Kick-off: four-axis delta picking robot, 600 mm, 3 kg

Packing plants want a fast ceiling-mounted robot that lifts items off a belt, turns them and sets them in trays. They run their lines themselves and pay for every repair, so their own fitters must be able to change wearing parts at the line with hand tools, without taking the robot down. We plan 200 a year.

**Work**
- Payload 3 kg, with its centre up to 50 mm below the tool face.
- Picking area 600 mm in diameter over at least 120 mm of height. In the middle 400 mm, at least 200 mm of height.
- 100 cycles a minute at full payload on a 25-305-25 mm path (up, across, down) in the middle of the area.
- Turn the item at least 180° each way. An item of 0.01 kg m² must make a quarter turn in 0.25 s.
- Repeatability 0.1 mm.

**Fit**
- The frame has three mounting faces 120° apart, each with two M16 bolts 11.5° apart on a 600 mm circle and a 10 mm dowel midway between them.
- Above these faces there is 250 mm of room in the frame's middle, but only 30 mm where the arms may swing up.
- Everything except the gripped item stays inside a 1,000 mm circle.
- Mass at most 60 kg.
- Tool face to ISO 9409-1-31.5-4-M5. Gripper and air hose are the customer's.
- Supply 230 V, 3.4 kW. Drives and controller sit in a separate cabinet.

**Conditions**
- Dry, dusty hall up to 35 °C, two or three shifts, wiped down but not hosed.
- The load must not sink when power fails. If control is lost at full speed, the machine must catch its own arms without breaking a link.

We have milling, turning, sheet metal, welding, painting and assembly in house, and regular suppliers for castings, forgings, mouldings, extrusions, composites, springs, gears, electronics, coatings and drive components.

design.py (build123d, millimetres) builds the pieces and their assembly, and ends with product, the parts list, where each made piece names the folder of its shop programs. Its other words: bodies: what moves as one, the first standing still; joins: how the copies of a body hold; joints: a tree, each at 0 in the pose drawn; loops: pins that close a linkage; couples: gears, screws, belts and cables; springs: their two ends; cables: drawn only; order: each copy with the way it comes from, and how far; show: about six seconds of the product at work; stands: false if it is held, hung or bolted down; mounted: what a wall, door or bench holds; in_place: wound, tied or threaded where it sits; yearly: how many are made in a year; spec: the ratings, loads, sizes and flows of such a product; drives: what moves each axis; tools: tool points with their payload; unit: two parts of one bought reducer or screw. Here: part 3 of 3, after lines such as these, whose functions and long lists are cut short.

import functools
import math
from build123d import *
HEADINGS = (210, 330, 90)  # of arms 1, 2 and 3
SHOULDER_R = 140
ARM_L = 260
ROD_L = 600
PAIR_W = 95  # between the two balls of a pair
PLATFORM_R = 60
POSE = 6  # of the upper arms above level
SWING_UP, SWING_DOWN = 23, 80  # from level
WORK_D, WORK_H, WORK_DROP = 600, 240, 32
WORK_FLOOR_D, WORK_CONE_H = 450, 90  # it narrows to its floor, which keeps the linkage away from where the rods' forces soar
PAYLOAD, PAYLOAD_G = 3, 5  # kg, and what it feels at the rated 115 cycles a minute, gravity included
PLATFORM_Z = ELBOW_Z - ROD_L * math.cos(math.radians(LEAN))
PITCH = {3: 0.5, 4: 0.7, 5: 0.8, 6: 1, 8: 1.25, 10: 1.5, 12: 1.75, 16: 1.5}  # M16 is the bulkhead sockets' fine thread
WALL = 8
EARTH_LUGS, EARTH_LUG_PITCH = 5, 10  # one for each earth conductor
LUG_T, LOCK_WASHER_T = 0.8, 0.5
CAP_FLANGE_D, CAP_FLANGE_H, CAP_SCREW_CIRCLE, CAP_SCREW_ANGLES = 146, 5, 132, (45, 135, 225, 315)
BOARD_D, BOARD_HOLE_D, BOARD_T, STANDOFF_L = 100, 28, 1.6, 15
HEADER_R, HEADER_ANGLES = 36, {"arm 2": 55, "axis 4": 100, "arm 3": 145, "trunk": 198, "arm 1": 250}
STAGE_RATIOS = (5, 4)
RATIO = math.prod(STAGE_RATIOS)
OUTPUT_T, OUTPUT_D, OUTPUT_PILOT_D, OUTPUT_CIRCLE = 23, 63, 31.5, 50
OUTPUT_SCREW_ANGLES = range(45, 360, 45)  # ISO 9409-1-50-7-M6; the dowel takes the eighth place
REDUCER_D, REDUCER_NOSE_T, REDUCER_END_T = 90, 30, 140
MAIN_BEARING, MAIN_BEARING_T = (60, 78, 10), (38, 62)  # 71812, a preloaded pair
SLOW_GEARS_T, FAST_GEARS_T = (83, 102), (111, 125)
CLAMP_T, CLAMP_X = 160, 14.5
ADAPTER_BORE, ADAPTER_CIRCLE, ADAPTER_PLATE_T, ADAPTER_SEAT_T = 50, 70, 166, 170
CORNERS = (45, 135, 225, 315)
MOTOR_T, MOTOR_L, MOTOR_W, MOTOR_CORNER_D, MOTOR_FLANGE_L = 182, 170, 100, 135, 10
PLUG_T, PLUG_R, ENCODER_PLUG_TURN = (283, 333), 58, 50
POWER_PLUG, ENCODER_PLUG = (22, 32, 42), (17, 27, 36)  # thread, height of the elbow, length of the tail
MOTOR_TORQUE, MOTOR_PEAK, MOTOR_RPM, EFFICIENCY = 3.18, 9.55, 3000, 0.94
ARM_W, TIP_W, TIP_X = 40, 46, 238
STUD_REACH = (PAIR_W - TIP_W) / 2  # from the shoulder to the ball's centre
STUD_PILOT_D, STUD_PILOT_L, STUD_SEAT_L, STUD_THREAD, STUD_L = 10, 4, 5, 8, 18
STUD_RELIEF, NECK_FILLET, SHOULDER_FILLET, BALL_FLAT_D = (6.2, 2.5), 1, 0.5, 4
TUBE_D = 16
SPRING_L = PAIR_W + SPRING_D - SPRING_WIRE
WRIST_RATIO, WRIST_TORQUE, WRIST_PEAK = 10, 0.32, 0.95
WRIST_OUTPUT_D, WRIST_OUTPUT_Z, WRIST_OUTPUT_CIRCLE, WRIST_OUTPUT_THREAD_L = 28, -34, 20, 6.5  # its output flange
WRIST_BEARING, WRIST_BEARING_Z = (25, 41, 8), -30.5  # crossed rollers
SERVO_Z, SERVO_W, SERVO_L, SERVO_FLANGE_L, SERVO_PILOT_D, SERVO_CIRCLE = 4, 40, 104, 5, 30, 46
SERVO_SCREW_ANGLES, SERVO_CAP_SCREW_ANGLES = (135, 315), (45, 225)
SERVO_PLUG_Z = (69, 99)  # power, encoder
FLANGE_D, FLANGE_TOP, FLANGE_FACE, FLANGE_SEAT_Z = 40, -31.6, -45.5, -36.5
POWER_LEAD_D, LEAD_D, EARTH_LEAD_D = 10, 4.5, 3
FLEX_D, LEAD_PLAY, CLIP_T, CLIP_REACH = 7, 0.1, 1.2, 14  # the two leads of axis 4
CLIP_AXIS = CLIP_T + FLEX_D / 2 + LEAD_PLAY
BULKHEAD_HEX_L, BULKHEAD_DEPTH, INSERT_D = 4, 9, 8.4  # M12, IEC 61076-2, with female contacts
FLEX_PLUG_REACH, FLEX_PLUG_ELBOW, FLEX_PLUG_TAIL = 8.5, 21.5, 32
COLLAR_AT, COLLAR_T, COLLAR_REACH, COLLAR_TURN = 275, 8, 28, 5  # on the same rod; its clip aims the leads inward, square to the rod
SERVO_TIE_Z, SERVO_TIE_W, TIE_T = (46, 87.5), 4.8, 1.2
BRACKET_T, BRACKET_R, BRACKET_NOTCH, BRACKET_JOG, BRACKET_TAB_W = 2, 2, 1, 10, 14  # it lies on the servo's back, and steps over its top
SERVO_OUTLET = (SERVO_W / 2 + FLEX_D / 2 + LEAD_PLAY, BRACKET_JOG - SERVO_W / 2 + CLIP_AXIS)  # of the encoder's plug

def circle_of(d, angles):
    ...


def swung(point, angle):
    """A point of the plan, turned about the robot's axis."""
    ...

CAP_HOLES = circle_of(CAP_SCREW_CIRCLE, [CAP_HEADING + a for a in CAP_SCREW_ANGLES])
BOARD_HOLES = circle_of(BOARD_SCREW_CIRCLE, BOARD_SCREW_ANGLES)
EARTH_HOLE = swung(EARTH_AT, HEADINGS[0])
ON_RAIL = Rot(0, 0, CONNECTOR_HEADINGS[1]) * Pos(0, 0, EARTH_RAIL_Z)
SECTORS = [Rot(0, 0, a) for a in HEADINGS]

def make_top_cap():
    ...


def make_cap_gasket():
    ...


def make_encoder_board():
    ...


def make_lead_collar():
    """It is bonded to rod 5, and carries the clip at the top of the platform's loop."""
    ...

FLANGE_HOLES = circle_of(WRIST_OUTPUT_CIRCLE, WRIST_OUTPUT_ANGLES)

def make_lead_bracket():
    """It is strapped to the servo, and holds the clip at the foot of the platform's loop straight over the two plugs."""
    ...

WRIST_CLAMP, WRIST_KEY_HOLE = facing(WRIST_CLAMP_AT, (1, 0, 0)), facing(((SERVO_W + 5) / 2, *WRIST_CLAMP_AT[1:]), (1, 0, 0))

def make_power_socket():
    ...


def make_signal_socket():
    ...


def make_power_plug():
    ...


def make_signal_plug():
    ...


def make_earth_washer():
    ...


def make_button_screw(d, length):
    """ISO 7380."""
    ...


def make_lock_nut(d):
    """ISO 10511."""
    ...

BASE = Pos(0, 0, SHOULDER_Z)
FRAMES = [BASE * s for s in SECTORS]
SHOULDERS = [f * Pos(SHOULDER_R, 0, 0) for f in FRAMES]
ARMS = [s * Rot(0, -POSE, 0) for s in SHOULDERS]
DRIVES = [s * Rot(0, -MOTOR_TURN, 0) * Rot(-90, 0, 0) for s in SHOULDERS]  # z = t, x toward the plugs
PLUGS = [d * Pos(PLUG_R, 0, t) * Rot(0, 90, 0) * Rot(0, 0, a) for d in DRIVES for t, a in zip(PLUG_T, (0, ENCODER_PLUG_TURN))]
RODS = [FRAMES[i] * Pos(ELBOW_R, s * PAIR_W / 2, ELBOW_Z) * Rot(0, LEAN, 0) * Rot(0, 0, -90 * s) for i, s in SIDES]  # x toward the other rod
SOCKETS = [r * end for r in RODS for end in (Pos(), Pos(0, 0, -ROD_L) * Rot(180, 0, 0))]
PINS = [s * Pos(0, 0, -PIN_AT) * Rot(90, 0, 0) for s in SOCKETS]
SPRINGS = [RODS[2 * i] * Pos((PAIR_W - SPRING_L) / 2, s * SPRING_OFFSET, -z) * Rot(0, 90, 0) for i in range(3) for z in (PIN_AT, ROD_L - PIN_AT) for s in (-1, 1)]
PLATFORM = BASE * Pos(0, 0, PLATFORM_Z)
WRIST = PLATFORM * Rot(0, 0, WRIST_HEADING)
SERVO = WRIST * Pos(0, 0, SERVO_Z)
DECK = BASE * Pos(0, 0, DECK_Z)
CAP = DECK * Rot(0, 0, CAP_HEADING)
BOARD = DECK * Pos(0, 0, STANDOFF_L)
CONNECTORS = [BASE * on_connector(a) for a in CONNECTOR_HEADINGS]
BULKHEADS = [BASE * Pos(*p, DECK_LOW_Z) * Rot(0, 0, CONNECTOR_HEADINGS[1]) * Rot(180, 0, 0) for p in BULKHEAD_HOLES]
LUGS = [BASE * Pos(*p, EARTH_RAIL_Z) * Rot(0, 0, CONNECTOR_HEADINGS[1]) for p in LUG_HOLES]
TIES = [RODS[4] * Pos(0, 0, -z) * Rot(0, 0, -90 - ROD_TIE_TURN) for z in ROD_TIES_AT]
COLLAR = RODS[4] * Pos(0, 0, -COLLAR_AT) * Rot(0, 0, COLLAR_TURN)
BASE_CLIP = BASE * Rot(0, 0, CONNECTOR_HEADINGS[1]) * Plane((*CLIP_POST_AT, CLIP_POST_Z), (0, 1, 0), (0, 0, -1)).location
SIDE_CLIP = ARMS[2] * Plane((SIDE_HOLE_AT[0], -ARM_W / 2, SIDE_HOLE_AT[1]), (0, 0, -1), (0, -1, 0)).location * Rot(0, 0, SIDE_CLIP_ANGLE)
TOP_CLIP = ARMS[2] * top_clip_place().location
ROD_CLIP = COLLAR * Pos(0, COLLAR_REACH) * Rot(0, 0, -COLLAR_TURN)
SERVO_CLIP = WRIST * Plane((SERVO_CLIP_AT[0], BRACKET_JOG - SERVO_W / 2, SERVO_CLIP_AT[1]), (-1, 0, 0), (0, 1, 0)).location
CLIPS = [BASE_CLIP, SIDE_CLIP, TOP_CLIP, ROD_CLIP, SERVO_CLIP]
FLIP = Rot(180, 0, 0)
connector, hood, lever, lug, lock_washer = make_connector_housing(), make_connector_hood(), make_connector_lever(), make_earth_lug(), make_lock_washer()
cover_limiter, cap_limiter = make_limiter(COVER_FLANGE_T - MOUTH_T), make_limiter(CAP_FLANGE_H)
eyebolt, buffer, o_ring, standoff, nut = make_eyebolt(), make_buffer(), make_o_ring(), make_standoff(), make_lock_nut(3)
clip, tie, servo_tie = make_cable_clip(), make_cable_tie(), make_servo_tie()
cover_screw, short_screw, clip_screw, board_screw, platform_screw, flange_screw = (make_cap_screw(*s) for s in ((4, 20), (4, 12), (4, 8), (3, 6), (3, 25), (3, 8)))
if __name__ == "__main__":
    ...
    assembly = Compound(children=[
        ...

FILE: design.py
        *[DECK * Pos(*p, CAP_FLANGE_H) * short_screw for p in CAP_HOLES],  # Short screw
        *[SERVO * Pos(*p, SERVO_FLANGE_L) * short_screw for p in circle_of(SERVO_CIRCLE, SERVO_SCREW_ANGLES)],  # Short screw
        *[DECK * Pos(*p) * standoff for p in BOARD_HOLES],  # Standoff
        BOARD * make_encoder_board(),  # Encoder board-1
        *[BOARD * Pos(*p, BOARD_T) * board_screw for p in BOARD_HOLES],  # Board screw
        CAP * make_cap_gasket(),  # Cap gasket-1
        CAP * make_top_cap(),  # Top cap-1
        *[DECK * Pos(*p) * cap_limiter for p in CAP_HOLES],  # Cap sleeve
        DECK * Pos(*EARTH_HOLE) * make_earth_washer(),  # Earth washer-1
        DECK * Pos(*EARTH_HOLE, 1.6) * make_button_screw(6, 10),  # Earth screw-1
        *[p * lug for p in LUGS],  # Earth lug
        *[p * Pos(0, 0, LUG_T) * lock_washer for p in LUGS],  # Lock washer
        *[p * Pos(0, 0, LUG_T + LOCK_WASHER_T) * clip_screw for p in LUGS],  # Clip screw
        *[c * Pos(0, 0, 2 * CLIP_T) * clip_screw for c in CLIPS[:-1]],  # Clip screw
        SERVO_CLIP * Pos(0, 0, 2 * CLIP_T) * short_screw,  # Bracket screw-1
        SERVO_CLIP * Pos(0, 0, -BRACKET_T) * FLIP * make_lock_nut(4),  # Bracket nut-1
        COLLAR * make_lead_collar(),  # Lead collar-1
        WRIST * make_lead_bracket(),  # Lead bracket-1
        *[c * clip for c in CLIPS],  # Cable clip
        *[t * tie for t in TIES],  # Cable tie
        *[WRIST * Pos(0, 0, z) * servo_tie for z in SERVO_TIE_Z],  # Servo tie
        BULKHEADS[0] * make_power_socket(),  # Power socket-1
        BULKHEADS[1] * make_signal_socket(),  # Signal socket-1
        BULKHEADS[0] * make_power_plug(),  # Power plug-1
        BULKHEADS[1] * make_signal_plug(),  # Signal plug-1
    ])


# ---------------------------------------------------------------- the product

def spot(place, *point):
    return [round(v, 3) for v in (place * Pos(*point)).position]


def way(place, *direction):
    return [round(v, 5) for v in ((place * Pos(*direction)).position - place.position).normalized()]


def times(direction, length):
    return [round(v * length, 3) for v in direction]


def copies(index, **counts):
    """The copies that belong to one arm, rod or connector: so many of each piece."""
    return [f"{name.replace('_', ' ')}-{index * n + k + 1}" for name, n in counts.items() for k in range(n)]


def thread(d, start, end, male=False, pitch=None):
    return {"male": male, "d": d, "pitch": pitch or PITCH[d], "from": [round(v, 3) for v in start], "to": [round(v, 3) for v in end]}


def holes(d, points, z0, z1):
    return [thread(d, (*p, z0), (*p, z1)) for p in points]


def made(folder, material, finish, **more):
    return {"folder": folder, "material": material, "finish": finish, **more}


def bought(name, material, finish, grams, **more):
    return {"bought": name, "material": material, "finish": finish, "grams": grams, **more}


def put(names, direction=(0, 0, 1), travel=60):
    return {"put": names, "from": list(direction), "travel": travel}


def lead(d, finish, *stations):
    """A cable through stations (body, place, point, direction)."""
    return {"d": d, "finish": finish, "through": [[body, spot(place, *point), way(place, *heading)] for body, place, point, heading in stations]}


BLACK, ANODISED, WHITE, GREY = "#18181a paint", "black anodised", "#f4f4f2 plastic", "#9a9aa2 paint"
REDUCER = "two-stage planetary reducer, size 90, 20:1, flange output, 1 arcmin, 130 N m, 390 N m in an emergency stop"
MOTOR = "AC servo motor 230 V 1 kW, 3.18 N m, 3000 rpm, 100 mm frame, 24 V brake 4 N m, 23-bit absolute encoder, thermal protector"

WRIST_REDUCER = "planetary reducer, size 47, 10:1, flange output, 3 arcmin, 14 N m, clamp hub, sealed crossed roller bearing for 46 N m of tilt"
WRIST_MOTOR = "AC servo motor 230 V 100 W, 0.32 N m, 3000 rpm, 40 mm frame, short plain shaft 8 x 14, 23-bit absolute encoder, thermal protector, with its two keyed plugs, outlets away from the shaft"
CONNECTOR = "heavy-duty connector size 10B, coded, bulkhead housing with flange gasket, two levers and hood, IP65; power insert 12 poles 40 A and earth, signal insert 18 poles 16 A and earth"
ARM_NAMES = [f"arm {i + 1}" for i in range(3)]
ROD_NAMES = [f"rod {k + 1}" for k in range(6)]
ALONG_T = [way(f, 0, 1, 0) for f in FRAMES]
OUTWARD = [way(f, 1, 0, 0) for f in FRAMES]
ROD_OUT = [way(r, -1, 0, 0) for r in RODS]
STUD_THREADS = [((0, s * (TIP_W / 2 - STUD_SEAT_L), 0), (0, 0, 0)) for s in (-1, 1)]
ROD_PARTS = dict(Rod_tube=1, Socket=2, Liner=2, Cross_pin=2, Spring_bush=4, Bush_screw=4)
REDUCER_PARTS = dict(Reducer_housing=1, Reducer_output=1, Reducer_carrier=1, Reducer_input=1, Clamp_screw=1, Slow_planet=3, Fast_planet=3, Main_bearing=2, Input_bearing=1, Lip_seal=1)
MOTOR_PARTS = dict(Motor_housing=1, Motor_stator=1, Motor_rotor=1, Motor_brake=1, Motor_encoder=1, Front_bearing=1, Rear_bearing=1)
WRIST_PARTS = dict(Wrist_housing=1, Wrist_output=1, Wrist_sun=1, Wrist_clamp_screw=1, Wrist_planet=3, Wrist_bearing=1)
SERVO_PARTS = dict(Servo_housing=1, Servo_stator=1, Servo_rotor=1, Servo_encoder=1, Servo_front_bearing=1, Servo_rear_bearing=1)
CONNECTOR_PARTS = dict(Connector_housing=1, Connector_hood=1, Connector_lever=2)
INSERTS = ["Connector insert-1", "Power insert-1"]
LUG_SCREWS, CLIP_SCREWS = copies(0, Clip_screw=EARTH_LUGS), [*copies(0, Clip_screw=EARTH_LUGS + len(CLIPS) - 1)[EARTH_LUGS:], "Bracket screw-1"]
CLIP_PARTS = [[f"Cable clip-{n + 1}", screw] for n, screw in enumerate(CLIP_SCREWS)]
SOCKET_THREADS = [thread(16, (0, 0, 0), (0, 0, -WALL), male=True), thread(12, (0, 0, BULKHEAD_HEX_L), (0, 0, BULKHEAD_HEX_L - BULKHEAD_DEPTH), pitch=1)]
PLUG_THREADS = [thread(12, (0, 0, BULKHEAD_HEX_L), (0, 0, BULKHEAD_HEX_L - FLEX_PLUG_REACH), True, 1)]
CAP_SCREWS, SERVO_SCREWS = copies(2, Short_screw=4), copies(6, Short_screw=2)


def shoulder_steps(i):
    t, back = ALONG_T[i], times(ALONG_T[i], -1)
    ring, arm = f"ring {i + 1}", f"upper arm {i + 1}"
    return [
        put(copies(i, Ring_dowel=2, Reducer_dowel=1), t, 130), put(copies(i, **REDUCER_PARTS), t, 140), put(copies(i, Reducer_screw=8), t, 130),
        {"group": ring, "steps": [{"put": copies(i, Stop_ring=1)}, put(copies(i, Stop_buffer=2), back, 25), put(copies(i, Stop_shoe=2), back, 25)]},
        {"put": ["@" + ring], "path": [times(t, -24), times(OUTWARD[i], 250)]},
        put(copies(i, Ring_screw=2, Ring_bolt=2), back, 35),
        {"group": arm, "steps": [{"put": copies(i, Upper_arm=1)}, put(copies(i, Arm_dowel=1, Stop_pin=1), t, 30),
                                 put(copies(2 * i, Ball_stud=1), back, 25), put(copies(2 * i + 1, Ball_stud=1), t, 25)]},
        {"put": ["@" + arm], "path": [times(t, -20), times(OUTWARD[i], 200)]},
        put(copies(i, Arm_screw=7), back, 56)]


def motor_steps(i):
    t = ALONG_T[i]
    return [
        put(copies(i, Heat_sleeve=1), t, 110), put(copies(i, Motor_adapter=1), t, 50), put(copies(i, Adapter_screw=4), t, 60), put([f"O-ring-{i + 1}"], t, 20),
        put(copies(i, **MOTOR_PARTS), t, 60), put(copies(i, Motor_screw=4), t, 190),
        put(copies(i, Key_plug=1), way(DRIVES[i], 0, 1, 0), 15), put(copies(i, Motor_plug=1, Encoder_plug=1), way(DRIVES[i], 1, 0, 0), 20)]


def rod_steps(k):
    steps = [{"put": copies(k, Rod_tube=1)}]
    if k == 4:
        steps.append(put(["Lead collar-1"], way(COLLAR, 0, 0, -1), ROD_L - COLLAR_AT))
    for n in (2 * k, 2 * k + 1):
        side = way(PINS[n], 0, 0, 1)
        steps += [put(copies(n, Socket=1), way(SOCKETS[n], 0, 0, 1), 30), put(copies(n, Liner=1), way(SOCKETS[n], 1, 0, 0), 20), put(copies(n, Cross_pin=1), side, 40)]
        for b, out in ((2 * n, side), (2 * n + 1, times(side, -1))):
            steps += [put(copies(b, Spring_bush=1), out, 15), put(copies(b, Bush_screw=1), out, 15)]
    return {"group": ROD_NAMES[k], "steps": steps}


def to_header(name):
    """Up through the board's middle and over into its header."""
    place = BOARD * Rot(0, 0, HEADER_ANGLES[name])
    inner = BOARD_HOLE_D / 2 - 7
    return [("base", place, (inner, 0, -18), (0, 0, 1)), ("base", place, (inner, 0, 16), (0, 0, 1)), ("base", place, ((inner + HEADER_R) / 2, 0, 16 + (HEADER_R - inner) / 2), (1, 0, 0)),
            ("base", place, (HEADER_R, 0, 16), (0, 0, -1)), ("base", place, (HEADER_R, 0, BOARD_T), (0, 0, -1))]


def from_header(name):
    return [(body, place, point, times(heading, -1)) for body, place, point, heading in to_header(name)[::-1]]


def out_of(connector, x, y):
    """Down from a connector's insert, into its window."""
    return [("base", CONNECTORS[connector], (x, y, z), (0, 0, -1)) for z in (8, -4)]


def power_lead(i):
    slot = ((-21, 7), (-21, -7), (21, -7))[i]
    through_deck = ([("base", BASE, (66, 28, 96), (0, -1, 0)), ("base", BASE, (48, -40, 95), (-0.6, -1, 0)), ("base", FRAMES[0], (62, 110, 94), (0.2, 1, -0.1))],
                    [("base", FRAMES[1], (52, 145, 94), (0.6, 1, -0.4))],
                    [("base", FRAMES[2], (92, 0, 97), (-0.3, 1, 0)), ("base", FRAMES[2], (66, 90, 94), (0, 1, -0.1))])[i]
    return lead(POWER_LEAD_D, "orange rubber", *out_of(1, *slot), *through_deck,
                ("base", FRAMES[i], (72, 185, 70), (0.15, 1, -0.25)), ("base", PLUGS[2 * i], (POWER_PLUG[2], 0, POWER_PLUG[1]), (-1, 0, 0)))


def encoder_lead(i):
    near = BASE * Rot(0, 0, HEADER_ANGLES[ARM_NAMES[i]])
    return lead(LEAD_D, "green rubber", ("base", PLUGS[2 * i + 1], (ENCODER_PLUG[2], 0, ENCODER_PLUG[1]), (1, 0, 0)), ("base", FRAMES[i], (104, 280, 89), (0, -1, 0)),
                ("base", FRAMES[i], (100, 160, 98), (-0.1, -1, 0.1)), ("base", FRAMES[i], (80, 85, 108), (-0.5, -1, 0)), ("base", near, (30, 0, 113), (-1, 0, 0)), *to_header(ARM_NAMES[i]))


def deck_leads():
    """The encoder trunk, the brakes' three pairs in one sleeve to where the orange sheaths end, and the two leads to the sockets of axis 4."""
    (power, signal), rail = BULKHEADS, BASE * ON_RAIL
    return [lead(LEAD_D, "grey rubber", *out_of(0, -8, 0), ("base", BASE, (-52, -52, 108), (0.3, 1, 0)), ("base", BASE * Rot(0, 0, HEADER_ANGLES["trunk"]), (27, 0, 112), (-1, 0, 0.2)), *to_header("trunk")),
            lead(LEAD_D, "blue rubber", *out_of(0, 18, 0), ("base", BASE, (2, -70, 116), (1, 0.8, -0.3)), ("base", BASE, (44, -5, 106), (0.3, 1, 0)), *[("base", CONNECTORS[1], (-12, 0, z), (0, 0, 1)) for z in (-4, 8)]),
            lead(LEAD_D, "black rubber", *out_of(1, -4, 4), ("base", rail, (62, -10, 18), (-1, -0.15, -0.2)), ("base", rail, (2, -14, 13), (-1, 0, -0.05)), ("base", power, (0, 0, -WALL), (0, 0, 1))),
            lead(LEAD_D, "green rubber", *from_header("axis 4"), ("base", signal, (0, 0, -WALL), (0, 0, 1)))]


def earth_leads():
    """Each from where its lead's sheath ends, or from the insert, to its own lug."""
    starts = [out_of(1, x, y) for x, y in ((-14, 12), (-12, -8), (0, -12), (13, -7))]
    ends = [[("base", lug, (40, 0, 3), (-1, 0, 0)), ("base", lug, (18, 0, 2.4), (-1, 0, 0))] for lug in LUGS]
    socket = [("base", BULKHEADS[0], (3, 3, -WALL), (0, 0, -1)), ("base", LUGS[0], (-4, -8, 10), (1, -0.7, 0)), ("base", LUGS[0], (26, -22, 4), (1, 0, 0)), ("base", LUGS[0], (37, -11, 3), (0, 1, 0)),
              ("base", LUGS[0], (18, 0, 2.4), (-1, 0, 0))]
    return [lead(EARTH_LEAD_D, "green and yellow plastic", *stations) for stations in (socket, *[a + b for a, b in zip(starts, ends[1:])])]


def through(body, clip, sense, side=1):
    """Into a clip and out of it."""
    return [(body, clip, (-CLIP_REACH, sense * y, CLIP_AXIS), (0, sense, 0), (side, 0, 0)) for y in (-5, 5)]


def flex_route():
    """The middle line of the two leads of axis 4, from the base's clip to the servo's; each station ends with the way in which they lie side by side."""
    arm, rod, out = ARMS[2], RODS[4], TUBE_D / 2 + FLEX_D / 2
    shoulder_loop = [("base", FRAMES[2], (106, -56, 32), (1, -0.35, -0.7), (0, 0.9, -0.5)), ("arm 3", arm, (28, -45, 0), (1, 0.65, -0.3), (-0.5, 0.7, -1))]
    over_the_arm = [("arm 3", arm, (180, -26, 42), (1, 0.15, 0.15), (0, -0.7, -0.7))]
    elbow_loop = [("arm 3", arm, (283, -16, 15), (1, -0.1, -1), (0, -1, 0)), ("arm 3", arm, (302, -23, -25), (0.1, -0.2, -1), (-0.1, -1, 0.2)),
                  ("rod 5", rod, (-4, -25, -158), (-0.15, 0.55, -1), (-1, 0.5, 0.2))]
    round_the_rod = [("rod 5", rod, (-11, -8, -240), (-0.3, 0.1, -1), (-1, 0.3, 0.2)), ("rod 5", rod, (-16, 5, -264), (-0.05, 1, -0.8), (-1, 0.1, 0))]
    platform_loop = [("rod 5", rod, (1, 160, -286), (0.4, 1, -0.75), (-1, 0, -0.2)), ("rod 5", rod, (52, 184, -395), (0.45, -0.55, -1), (-1, 0.1, -0.6))]
    return [*through("base", BASE_CLIP, 1), *shoulder_loop, *through("arm 3", SIDE_CLIP, 1), *over_the_arm, *through("arm 3", TOP_CLIP, -1, -1), *elbow_loop,
            *[("rod 5", tie, (out, 0, 0), (0, 0, -1), (0, -1, 0)) for tie in TIES], *round_the_rod, *through("rod 5", ROD_CLIP, 1, -1), *platform_loop, *through("platform", SERVO_CLIP, -1)]


def wrist_leads():
    """Power and encoder: from a plug under the deck along arm 3 and rod 5, and down into a plug of the servo."""
    (x, y), (power, encoder) = SERVO_OUTLET, SERVO_PLUG_Z
    ends = ([("platform", WRIST, (x + FLEX_D, y, encoder + 2), (0, 0, -1)), ("platform", WRIST, (x + 2.8, y + 1, power + 10), (-0.35, 0.1, -1))], [("platform", WRIST, (x, y, encoder + 6), (0, 0, -1))])
    return [lead(FLEX_D, "black rubber", ("base", socket, (FLEX_PLUG_TAIL, 0, FLEX_PLUG_ELBOW), (1, 0, 0)),
                 *[(body, place, tuple(Vector(point) + Vector(side).normalized() * o), heading) for body, place, point, heading, side in flex_route()], *end)
            for socket, o, end in zip(BULKHEADS, (-FLEX_D / 2, FLEX_D / 2), ends)]


def shoulders_for(x, y, drop):
    """The shoulder angles that put the platform at x, y and so far below its place as drawn."""
    angles = {}
    for i, heading in enumerate(HEADINGS):
        r, t = swung((x, y), -heading)
        r, z = r + PLATFORM_R - SHOULDER_R, PLATFORM_Z - drop
        reach = math.hypot(r, z)
        angle = math.atan2(z, r) + math.acos((ARM_L ** 2 + reach ** 2 + t ** 2 - ROD_L ** 2) / (2 * ARM_L * reach))
        angles[f"shoulder {i + 1}"] = round(math.degrees(angle) - POSE, 1)
    return angles


product = {
    "name": "Four-axis delta picking robot, 600 mm, 3 kg",
    "yearly": 200,
    "pieces": {
        "Base": made("base", "aluminium A356", BLACK),
        "Motor cover": made("motor_cover", "ABS", WHITE),
        "Top cap": made("top_cap", "ABS", WHITE),
        "Cover gasket": made("cover_gasket", "foam", "white foam"),
        "Cap gasket": made("cap_gasket", "foam", "white foam"),
        "Stop ring": made("stop_ring", "aluminium 6061-T6", ANODISED),
        "Stop shoe": made("stop_shoe", "wear steel 450 HB", "blackened steel"),
        "Motor adapter": made("motor_adapter", "aluminium 6061-T6", "aluminium"),
        "Heat sleeve": made("heat_sleeve", "aluminium 6061-T6", "aluminium"),
        "Upper arm": made("upper_arm", "aluminium 7075-T6", ANODISED, threads=[thread(STUD_THREAD, (ARM_L, *a[1:]), (ARM_L, *b[1:])) for a, b in STUD_THREADS]),
        "Ball stud": made("ball_stud", "stainless steel 420", "stainless steel", threads=[thread(STUD_THREAD, (0, 0, -STUD_REACH - STUD_PILOT_L - STUD_RELIEF[1]), (0, 0, -STUD_REACH - STUD_L), male=True)]),
        "Socket": made("socket", "aluminium 6061-T6", ANODISED),
        "Liner": made("liner", "acetal (POM)", "black plastic"),
        "Cross pin": made("cross_pin", "stainless steel 303", "stainless steel"),
        "Spring bush": made("spring_bush", "acetal (POM)", "#b4b46e plastic"),
        "Tension spring": made("tension_spring", "stainless steel 304", "stainless steel"),
        "Platform": made("platform", "aluminium 6061-T6", "aluminium", threads=[thread(STUD_THREAD, spot(s, PLATFORM_R, *a[1:]), spot(s, PLATFORM_R, *b[1:])) for s in SECTORS for a, b in STUD_THREADS]),
        "Tool flange": made("tool_flange", "aluminium 6061-T6", "aluminium"),
        "Lead collar": made("lead_collar", "aluminium 6061-T6", ANODISED),
        "Lead bracket": made("lead_bracket", "aluminium 5052-H32", ANODISED),
        "Encoder board": made("encoder_board", "FR4", "green"),
        "Rod tube": bought("carbon fibre tube 16 x 13, cut to 516", "carbon fibre", "#303032 plastic", 55),
        "Reducer housing": bought(REDUCER, "steel", "blackened steel", 1750, threads=holes(6, circle_of(ADAPTER_CIRCLE, CORNERS), REDUCER_END_T, REDUCER_END_T - 12)),
        "Reducer output": bought(REDUCER, "steel", "steel", 1000, threads=holes(6, circle_of(OUTPUT_CIRCLE, OUTPUT_SCREW_ANGLES), OUTPUT_T, OUTPUT_T + 13)),
        "Reducer carrier": bought(REDUCER, "steel", "steel", 250),
        "Reducer input": bought(REDUCER, "steel", "steel", 280, threads=[thread(5, (CLAMP_X, -0.75, CLAMP_T), (CLAMP_X, -13, CLAMP_T))]),
        "Clamp screw": bought(REDUCER, "steel", "blackened steel", 4, threads=[thread(5, (0, 0, 0), (0, 0, -16), male=True)]),
        "Slow planet": bought(REDUCER, "steel", "steel", 50),
        "Fast planet": bought(REDUCER, "steel", "steel", 53),
        "Main bearing": bought(REDUCER, "steel", "chrome", 100),
        "Input bearing": bought(REDUCER, "steel", "chrome", 26),
        "Lip seal": bought(REDUCER, "rubber NBR", "black rubber", 15),
        "Motor housing": bought(MOTOR, "aluminium", BLACK, 1400, threads=[thread(d, (PLUG_R + 1, 0, t - MOTOR_T), (PLUG_R + 12, 0, t - MOTOR_T), True, 1) for t, (d, *_) in zip(PLUG_T, (POWER_PLUG, ENCODER_PLUG))]),
        "Motor stator": bought(MOTOR, "steel", "copper", 1450),
        "Motor rotor": bought(MOTOR, "steel", "steel", 850),
        "Motor brake": bought(MOTOR, "steel", "zinc steel", 600),
        "Motor encoder": bought(MOTOR, "PBT-GF30", "blue plastic", 50),
        "Front bearing": bought(MOTOR, "steel", "chrome", 105),
        "Rear bearing": bought(MOTOR, "steel", "chrome", 45),
        "Motor plug": bought("angled circular power plug M22, keyed, 6 poles, 630 V 28 A, screened", "zinc", "nickel", 70, threads=[thread(POWER_PLUG[0], (0, 0, 1), (0, 0, 12), pitch=1)]),
        "Encoder plug": bought("angled circular signal plug M17, keyed, 12 poles, 60 V 3 A, screened", "zinc", "nickel", 45, threads=[thread(ENCODER_PLUG[0], (0, 0, 1), (0, 0, 12), pitch=1)]),
        "Wrist housing": bought(WRIST_REDUCER, "steel", "blackened steel", 310,
                                threads=[*holes(4, circle_of(SERVO_CIRCLE, SERVO_SCREW_ANGLES), SERVO_Z, SERVO_Z - 9), thread(4, spot(WRIST_KEY_HOLE, 0, 0, 0), spot(WRIST_KEY_HOLE, 0, 0, -10))]),
        "Wrist output": bought(WRIST_REDUCER, "steel", "steel", 58, threads=holes(3, FLANGE_HOLES, WRIST_OUTPUT_Z, WRIST_OUTPUT_Z + WRIST_OUTPUT_THREAD_L)),
        "Wrist sun": bought(WRIST_REDUCER, "steel", "steel", 21, threads=[thread(3, spot(WRIST_CLAMP, 0, 0, -3), spot(WRIST_CLAMP, 0, 0, -9))]),
        "Wrist clamp screw": bought(WRIST_REDUCER, "steel", "blackened steel", 1, threads=[thread(3, (0, 0, 0), (0, 0, -8), male=True)]),
        "Wrist planet": bought(WRIST_REDUCER, "steel", "steel", 10),
        "Wrist bearing": bought(WRIST_REDUCER, "steel", "chrome", 48),
        "Servo housing": bought(WRIST_MOTOR, "aluminium", "#222224 paint", 160),
        "Servo stator": bought(WRIST_MOTOR, "steel", "copper", 200),
        "Servo rotor": bought(WRIST_MOTOR, "steel", "steel", 95),
        "Servo encoder": bought(WRIST_MOTOR, "PBT-GF30", "blue plastic", 20),
        "Servo front bearing": bought(WRIST_MOTOR, "steel", "chrome", 12),
        "Servo rear bearing": bought(WRIST_MOTOR, "steel", "chrome", 5),
        "Connector housing": bought(CONNECTOR, "aluminium A380", GREY, 80),
        "Connector insert": bought(CONNECTOR, "PC V0", "light grey plastic", 90),
        "Power insert": bought(CONNECTOR, "PC V0", "light grey plastic", 110),
        "Connector hood": bought(CONNECTOR, "aluminium A380", GREY, 150),
        "Connector lever": bought(CONNECTOR, "steel", GREY, 22),
        "Eyebolt": bought("eye bolt DIN580 M12, 340 kg, steel C15E", "forged steel C15E", BLACK, 163, threads=[thread(12, (0, 0, 0), (0, 0, -20.5), male=True)]),
        "Stop buffer": bought("polyurethane buffer block 34 x 20 x 18, 65 Shore D", "TPU", "black plastic", 15),
        "Stop pin": bought("hardened dowel pin ISO8734 16 m6 x 45", "hardened steel", "steel", 70),
        "Ring dowel": bought("hardened dowel pin ISO8734 10 m6 x 24", "hardened steel", "steel", 14.5),
        **{name: bought("hardened diamond locating pin, shank 6 m6 x 8, head 5.97 x 6", "hardened steel", "steel", 2.7) for name in ("Arm dowel", "Reducer dowel")},
        "Flange dowel": bought("hardened diamond locating pin, shank 3 m6 x 3, head 2.97 x 4", "hardened steel", "steel", 0.3),
        "Cover sleeve": bought("knurled compression limiter for M4, 6 x 4.3 x 10, brass", "brass", "nickel", 1.2),
        "Cap sleeve": bought("knurled compression limiter for M4, 6 x 4.3 x 5, brass", "brass", "nickel", 0.6),
        "Power socket": bought("circular connector M12 S, female, 3 poles and earth, panel, front mount M16 x 1.5, positionable, 630 V 12 A, IP67", "brass", "nickel", 16, threads=SOCKET_THREADS),
        "Signal socket": bought("circular connector M12 A, female, 8 poles, screened, panel, front mount M16 x 1.5, positionable, 30 V 2 A, IP67", "brass", "nickel", 16, threads=SOCKET_THREADS),
        "Power plug": bought("circular cable plug M12 S, male, 3 pins and earth, angled, screened, for 6 to 8 mm cable, 630 V 12 A", "zinc", "nickel", 50, threads=PLUG_THREADS),
        "Signal plug": bought("circular cable plug M12 A, male, 8 pins, angled, screened, for 6 to 8 mm cable, 30 V 2 A", "zinc", "nickel", 48, threads=PLUG_THREADS),
        "Cable clip": bought("nylon P-clip 11 mm, 10 wide, M4, black", "PA6", "black plastic", 1.5, flexible=True),
        "Cable tie": bought("cable tie 3.6 x 140, nylon, 180 N", "PA6", "black plastic", 0.6, flexible=True),
        "Servo tie": bought("cable tie 4.8 x 250, heat-stabilised nylon, 220 N", "PA6", "black plastic", 1.4, flexible=True),
        "Earth lug": bought("crimp ring terminal M4, 1.5-2.5 mm2", "copper", "tin", 1),
        "Lock washer": bought("toothed lock washer DIN6797 A 4.3, stainless", "stainless steel", "stainless steel", 0.1),
        "Standoff": bought("male-female hexagon standoff M3 x 15 + 6, brass", "brass", "brass", 3.3, threads=[thread(3, (0, 0, 0), (0, 0, -6), male=True), thread(3, (0, 0, STANDOFF_L), (0, 0, STANDOFF_L - 6))]),
        "O-ring": {"bought": "ORING 86x2", "material": "rubber NBR"},
        "Earth washer": {"bought": "ISO7089 M6", "finish": "stainless steel"},
        "Platform nut": {"bought": "ISO10511 M3", "finish": "stainless steel"},
        "Bracket nut": {"bought": "ISO10511 M4", "finish": "stainless steel"},
        # The drives' screws are class 12.9: M3 to 1.5 N m, M5 to 6, M6 to 14, M8 to 25, and the ball studs to 8. These and the bush screws go in with medium-strength thread locker.
        # The key plugs have no face to tighten on: they go in flush, with the same thread locker, which also seals them.
        # The cover and cap screws go in dry, since thread locker cracks ABS, and to 1.2 N m on their metal sleeves. Those on clips and board go to 0.4 N m.
        **{name: {"bought": size, "finish": "blackened steel"} for name, size in {
            "Reducer screw": "ISO4762 M5x16", "Ring screw": "ISO7380 M5x12", "Ring bolt": "ISO4762 M5x25", "Arm screw": "ISO4762 M6x25",
            "Adapter screw": "ISO4762 M6x40", "Motor screw": "ISO4762 M8x25", "Flange screw": "ISO4762 M3x8"}.items()},
        **{name: {"bought": size, "finish": "stainless steel"} for name, size in {
            "Key plug": "ISO4026 M6x8", "Wrist key plug": "ISO4026 M4x5", "Cover screw": "ISO4762 M4x20", "Short screw": "ISO4762 M4x12", "Clip screw": "ISO4762 M4x8", "Board screw": "ISO4762 M3x6",
            "Platform screw": "ISO4762 M3x25", "Bracket screw": "ISO4762 M4x12", "Bush screw": "ISO7380 M4x8", "Earth screw": "ISO7380 M6x10"}.items()},
    },
    "bodies": {
        "base": ["Base-1"],
        **{ARM_NAMES[i]: copies(i, Upper_arm=1, Reducer_output=1, Slow_planet=3, Arm_dowel=1, Stop_pin=1, Arm_screw=7, Ball_stud=2)
           + (CLIP_PARTS[1] + CLIP_PARTS[2] if i == 2 else []) for i in range(3)},
        **{f"carrier {i + 1}": copies(i, Reducer_carrier=1, Fast_planet=3) for i in range(3)},
        **{f"rotor {i + 1}": copies(i, Motor_rotor=1, Reducer_input=1, Clamp_screw=1) for i in range(3)},
        **{ROD_NAMES[k]: copies(k, **ROD_PARTS) + (copies(0, Cable_tie=2, Lead_collar=1) + CLIP_PARTS[3] if k == 4 else []) for k in range(6)},
        "platform": copies(0, Platform=1, Wrist_housing=1, Wrist_bearing=1, Wrist_key_plug=1, Platform_screw=8, Platform_nut=8, Servo_tie=2, Servo_housing=1, Servo_stator=1, Servo_encoder=1, Servo_front_bearing=1, Servo_rear_bearing=1)
        + copies(1, Ball_stud=6) + SERVO_SCREWS + copies(0, Lead_bracket=1, Bracket_nut=1) + CLIP_PARTS[4],
        "flange": copies(0, Tool_flange=1, Wrist_output=1, Wrist_planet=3, Flange_dowel=1, Flange_screw=4),
        "rotor 4": ["Servo rotor-1", "Wrist sun-1", "Wrist clamp screw-1"],
    },
    "joins": [
        *[[f"Socket-{n + 1}", f"Rod tube-{n // 2 + 1}", "glue"] for n in range(12)],
        *[[f"Liner-{n + 1}", f"Socket-{n + 1}", "snap"] for n in range(12)],
        *[[f"Cross pin-{n + 1}", f"Socket-{n + 1}", "glue"] for n in range(12)],  # retaining compound; its two bushes shut it in as well
        ["Lead collar-1", "Rod tube-5", "glue"],
        # The blow presses shoe, block and ring together; the glue, on the block's two ends, only keeps them in place.
        *[[f"Stop buffer-{n + 1}", piece, "glue"] for n in range(6) for piece in (f"Stop ring-{n // 2 + 1}", f"Stop shoe-{n + 1}")],
        # The diamond pins are pressed in with their lands along the bolt circle, and slide into the reducers' outputs.
        *[[f"{piece}-{i + 1}", f"Upper arm-{i + 1}", "press"] for piece in ("Arm dowel", "Stop pin") for i in range(3)],
        ["Flange dowel-1", "Tool flange-1", "press"],
        # The reducers' diamond pins are pressed in likewise, until their shanks are flush with the seats, and slide into the reducers' flanges.
        *[[dowel, "Base-1", "press"] for dowel in copies(0, Ring_dowel=6, Reducer_dowel=3)],
        *[[f"Cover sleeve-{n + 1}", f"Motor cover-{n // 4 + 1}", "press"] for n in range(12)],
        *[[f"Cap sleeve-{n + 1}", "Top cap-1", "press"] for n in range(4)],
        *[[f"Heat sleeve-{i + 1}", f"Reducer housing-{i + 1}", "glue"] for i in range(3)],  # heat-conducting silicone; on the adapter it lies in heat paste
        ["Wrist sun-1", "Servo rotor-1", "clamp"],
        *[[f"Reducer input-{i + 1}", f"Motor rotor-{i + 1}", "clamp"] for i in range(3)],
        *[[f"Cable tie-{n + 1}", "Rod tube-5", "tie"] for n in range(2)],
        *[[f"Servo tie-{n + 1}", piece, "tie"] for n in range(2) for piece in ("Servo housing-1", "Lead bracket-1")],
    ],
    # The shoulders' ranges are the software limits; the work space needs 22.5 degrees up and 79.2 down.
    # The controller also keeps the tool inside that space, jogging included: the rods swing 30 degrees sideways there, and a socket would meet its arm at 50.
    # A buffer has 1.9 kN/mm, or 5,400 N m/rad. With platform and payload at full speed, three arms together bring 25 J each and stop at 29.1 degrees, before any links meet.
    # One alone brings up to 80 J upward (to 33.3 degrees, 930 N m) and 105 J downward (to 92 degrees, 1,070 N m, 31% of the block).
    # The arm then stands at most 20 over the pads, where the frame leaves 30 free; in the hardest of these blows the rods jump off their balls.
    # That torque goes from the arm's pin through ring and dowels into the wall; the reducer only has to stop its rotor, with up to 355 N m.
    # After such a blow the block is renewed, and the reducer's bearings are checked.
    "joints": [
        *[{"name": f"shoulder {i + 1}", "type": "hinge", "on": "base", "moves": ARM_NAMES[i], "at": spot(SHOULDERS[i], 0, MAIN_BEARING_T[1], 0), "axis": times(ALONG_T[i], -1),
           "range": [-SWING_DOWN - POSE, SWING_UP - POSE]} for i in range(3)],
        *[{"name": f"{part} {i + 1}", "type": "hinge", "on": "base", "moves": f"{part} {i + 1}", "at": spot(SHOULDERS[i], 0, t, 0), "axis": times(ALONG_T[i], -1)}
          for part, t in (("carrier", SLOW_GEARS_T[1]), ("rotor", MOTOR_T + 9)) for i in range(3)],
        *[{"name": f"elbow {k + 1}", "type": "ball", "on": ARM_NAMES[k // 2], "moves": ROD_NAMES[k], "at": spot(RODS[k], 0, 0, 0), "axis": ROD_OUT[k]} for k in range(6)],
        {"name": "platform ball 1", "type": "ball", "on": "rod 1", "moves": "platform", "at": spot(RODS[0], 0, 0, -ROD_L), "axis": ROD_OUT[0]},
        {"name": "rotation", "type": "hinge", "on": "platform", "moves": "flange", "at": spot(WRIST, 0, 0, WRIST_BEARING_Z + WRIST_BEARING[2] / 2), "axis": [0, 0, 1], "range": [-360, 360]},
        {"name": "rotor 4", "type": "hinge", "on": "platform", "moves": "rotor 4", "at": spot(SERVO, 0, 0, 4), "axis": [0, 0, 1]},
    ],
    "loops": [{"type": "ball", "between": [ROD_NAMES[k], "platform"], "at": spot(RODS[k], 0, 0, -ROD_L), "axis": ROD_OUT[k]} for k in range(1, 6)],
    "couples": [
        *[{"follows": f"carrier {i + 1}", "drive": f"shoulder {i + 1}", "ratio": STAGE_RATIOS[1], "between": copies(i, Reducer_carrier=1, Reducer_output=1), "unit": True} for i in range(3)],
        *[{"follows": f"rotor {i + 1}", "drive": f"carrier {i + 1}", "ratio": STAGE_RATIOS[0], "between": copies(i, Reducer_input=1, Reducer_carrier=1), "unit": True} for i in range(3)],
        {"follows": "rotor 4", "drive": "rotation", "ratio": WRIST_RATIO, "between": ["Wrist sun-1", "Wrist output-1"], "unit": True},
    ],
    # At 115 cycles a minute with 3 kg on the 25-305-25 path, a shoulder gives 54 N m rms and 100 at peak, and a rod bears 160 N.
    # At the worst place in the work space, with 5 g in any direction and axis 4 at its peak, a rod bears 635 N; swung as it is there, its cups stay seated up to 770.
    # With 0.1 kg the drives keep up 170 cycles a minute on that path, and 235 on a 12-150-12 one.
    # A motor then loses 68 W: 1.2 W/K through heat sleeve and casting and 0.6 through its cover keep it 38 K over the room.
    "drives": [
        *[{"joint": f"shoulder {i + 1}", "by": copies(i, Motor_stator=1, Motor_rotor=1), "rated": round(MOTOR_TORQUE * RATIO * EFFICIENCY), "peak": round(MOTOR_PEAK * RATIO * EFFICIENCY),
           "speed": 6 * MOTOR_RPM / RATIO, "brake": True} for i in range(3)],
        {"joint": "rotation", "by": ["Servo stator-1", "Servo rotor-1"], "rated": round(WRIST_TORQUE * WRIST_RATIO * EFFICIENCY, 1), "peak": round(WRIST_PEAK * WRIST_RATIO * EFFICIENCY, 1),
         "speed": 6 * MOTOR_RPM / WRIST_RATIO},
    ],
    # The gripper, its hose and the guard round the workspace belong to the cell.
    "tools": [{"on": "Tool flange-1", "at": spot(PLATFORM, 0, 0, FLANGE_FACE), "payload_kg": PAYLOAD}],
    # A hook lies round its bush, and so pulls on the pin's axis.
    "springs": [{"copy": f"Tension spring-{n + 1}", "from": [ROD_NAMES[n // 4 * 2], spot(s, 0, 0, (SPRING_L - PAIR_W) / 2)], "to": [ROD_NAMES[n // 4 * 2 + 1], spot(s, 0, 0, (SPRING_L + PAIR_W) / 2)]}
                for n, s in enumerate(SPRINGS)],
    # The cabinet (four servo drives, controller, 24 V supply, safety relay, stop button) is left out; the stop cuts the drives' torque and the brakes' 24 V.
    # Rail: drives 1 to 3, 230 V three-phase, 6.6 A (20 A peak) each -> rear connector (40 A) -> screened orange leads, 4 x 1.5 mm2 -> M22 plugs -> arm motors.
    # Rail: brake outputs of drives 1 to 3, 24 V 0.8 A to lift and 12 V to hold -> front connector -> blue lead -> a 0.5 mm2 pair in each orange lead -> brakes.
    # Rail: drive 4, 230 V three-phase, 1.1 A (3.3 A peak) -> rear connector -> M12 S socket under the deck -> screened high-flex lead, 4 x 0.75 mm2 with earth, along arm 3 -> rotation servo.
    # Rail: the cabinet's fused 5 V, 0.4 A, and a data pair from each drive -> front connector -> grey trunk -> encoder board -> three green leads and M17 plugs -> arm encoders,
    # and -> a fourth green lead -> M12 A socket under the deck -> second high-flex lead -> encoder of axis 4.
    # Rail: the board's lithium cell, 3.6 V, 0.2 mA -> the same four leads -> the encoders' turn counters.
    # Each drive has its own breaker and limits its motor's current; the motors' thermal protectors report through the encoders.
    # Earth: the rear connector, the three orange leads and the M12 S socket each have a lug and screw of their own on the deck's earth rail, where the power screens end too.
    # The fourth core of each power lead earths its motor, and so the platform, which the liners insulate. The earth screw on top takes the frame's strap.
    # Screens: each encoder lead and the trunk is screened; the board joins the screens, and its standoffs bond them to the casting.
    # The two high-flex leads are a wear part with a plug at each end, and are changed from below with all covers on. The live halves, on the deck, have the female contacts.
    # They are clipped next to each plug, and flex only in three loops: 191 long at the shoulder, 320 at the elbow and 412 down to the servo, whose ends come at most 182, 259 and 347 apart.
    # There they bend to no less than 55 (7.8 diameters) anywhere in the work space, and keep 20 from the springs; where they lie still, to no less than 24.
    "cables": [*[power_lead(i) for i in range(3)], *[encoder_lead(i) for i in range(3)], *deck_leads(), *earth_leads(), *wrist_leads()],
    "order": [
        {"put": ["Base-1"]}, put(copies(0, Eyebolt=3), travel=30),
        *[step for i in range(3) for step in shoulder_steps(i)],
        *[step for i in range(3) for step in motor_steps(i)],
        put(copies(0, Power_socket=1, Signal_socket=1), (0, 0, -1), 15), put(copies(0, Earth_lug=EARTH_LUGS), travel=80), put(copies(0, Lock_washer=EARTH_LUGS), travel=80), put(LUG_SCREWS, travel=80),
        put(["Earth washer-1"]), put(["Earth screw-1"]),
        *[put([*copies(i, **CONNECTOR_PARTS), insert]) for i, insert in enumerate(INSERTS)], put(copies(0, Short_screw=8), travel=100),
        put(copies(0, Standoff=3)), put(["Encoder board-1"]), put(copies(0, Board_screw=3)),
        {"group": "tool flange", "steps": [{"put": ["Tool flange-1"]}, put(["Flange dowel-1"], travel=15)]},
        {"group": "platform", "steps": [
            {"put": ["Platform-1"]}, *[put(copies(6 + k, Ball_stud=1), ROD_OUT[k], 25) for k in range(6)],
            put(copies(0, **WRIST_PARTS)), put(copies(0, Platform_screw=8), (0, 0, -1), 30), put(copies(0, Platform_nut=8), travel=30),
            put(copies(0, **SERVO_PARTS)), put(SERVO_SCREWS, travel=120), put(["Wrist key plug-1"], way(WRIST, 1, 0, 0), 15),
            put(["Lead bracket-1"], way(WRIST, 0, -1, 0), 20), {"put": copies(0, Servo_tie=2), "in_place": "tied"},
            put(["@tool flange"], (0, 0, -1), 15), put(copies(0, Flange_screw=4), (0, 0, -1), 25)]},
        *[rod_steps(k) for k in range(6)],
        put(["@rod 1"], ROD_OUT[0], 14), put(["@platform"], times(ROD_OUT[0], -1), 14), *[put(["@" + ROD_NAMES[k]], ROD_OUT[k], 14) for k in range(1, 6)],
        *[put([f"Tension spring-{n + 1}"], way(s, 0, 1 if n % 2 else -1, 0), 15) for n, s in enumerate(SPRINGS)],
        *[{"put": names, "path": [[0, 0, -220], [0, -450, 0]]} for names in (copies(0, Power_plug=1, Signal_plug=1), CLIP_PARTS[0][:1], CLIP_PARTS[0][1:])],
        {"put": copies(0, Cable_tie=2), "in_place": "tied"},
        *[put([name], way(c, 0, 0, 1), 20) for c, names in zip(CLIPS[1:], CLIP_PARTS[1:]) for name in names], put(["Bracket nut-1"], way(SERVO_CLIP, 0, 0, -1), 15),
        *[step for i, t in enumerate(ALONG_T) for step in (
            {"group": f"cover {i + 1}", "steps": [{"put": copies(i, Motor_cover=1)}, put(copies(i, Cover_sleeve=4), t, 15)]},
            put(copies(i, Cover_gasket=1), t, 220), put([f"@cover {i + 1}"], t, 220), put(copies(i, Cover_screw=4), t, 40))],
        {"group": "cap", "steps": [{"put": ["Top cap-1"]}, put(copies(0, Cap_sleeve=4), travel=15)]},
        put(["Cap gasket-1"]), put(["@cap"], travel=100), put(CAP_SCREWS, travel=40),
    ],
    "show": [{"move": {**shoulders_for(x, y, drop), "rotation": turn}, "seconds": seconds} for x, y, drop, turn, seconds in (
        (-152, 0, 110, 0, 0.6), (-152, 0, 190, 0, 0.3), (-152, 0, 110, 0, 0.3), (152, 0, 110, 90, 0.6), (152, 0, 190, 90, 0.3), (152, 0, 110, 90, 0.3),
        (0, -WORK_D / 2, WORK_DROP + WORK_H - WORK_CONE_H, -90, 0.7), (0, -WORK_FLOOR_D / 2, WORK_DROP + WORK_H, -90, 0.3), (0, -WORK_FLOOR_D / 2, 150, -90, 0.3),
        (0, WORK_D / 2, WORK_DROP, 270, 0.9), (0, WORK_D / 2, 110, 270, 0.3), (0, WORK_D / 2, WORK_DROP, 270, 0.3), (0, 0, 0, 0, 0.8))],
    "stands": False,
    "mounted": ["Base-1"],
    "spec": {"grams": 50000, "volts": 230, "watts": 3400, "mates": [["Tool flange-1", "PCD 31.5"], ["Base-1", "PCD 600"]],
             "loads": [{"on": "Tool flange-1", "newtons": round(PAYLOAD * PAYLOAD_G * 9.81), "way": [0, 0, -1]},
                       {"joint": "shoulder 1", "newton_metres": round(MOTOR_PEAK * RATIO * EFFICIENCY)}]},
}
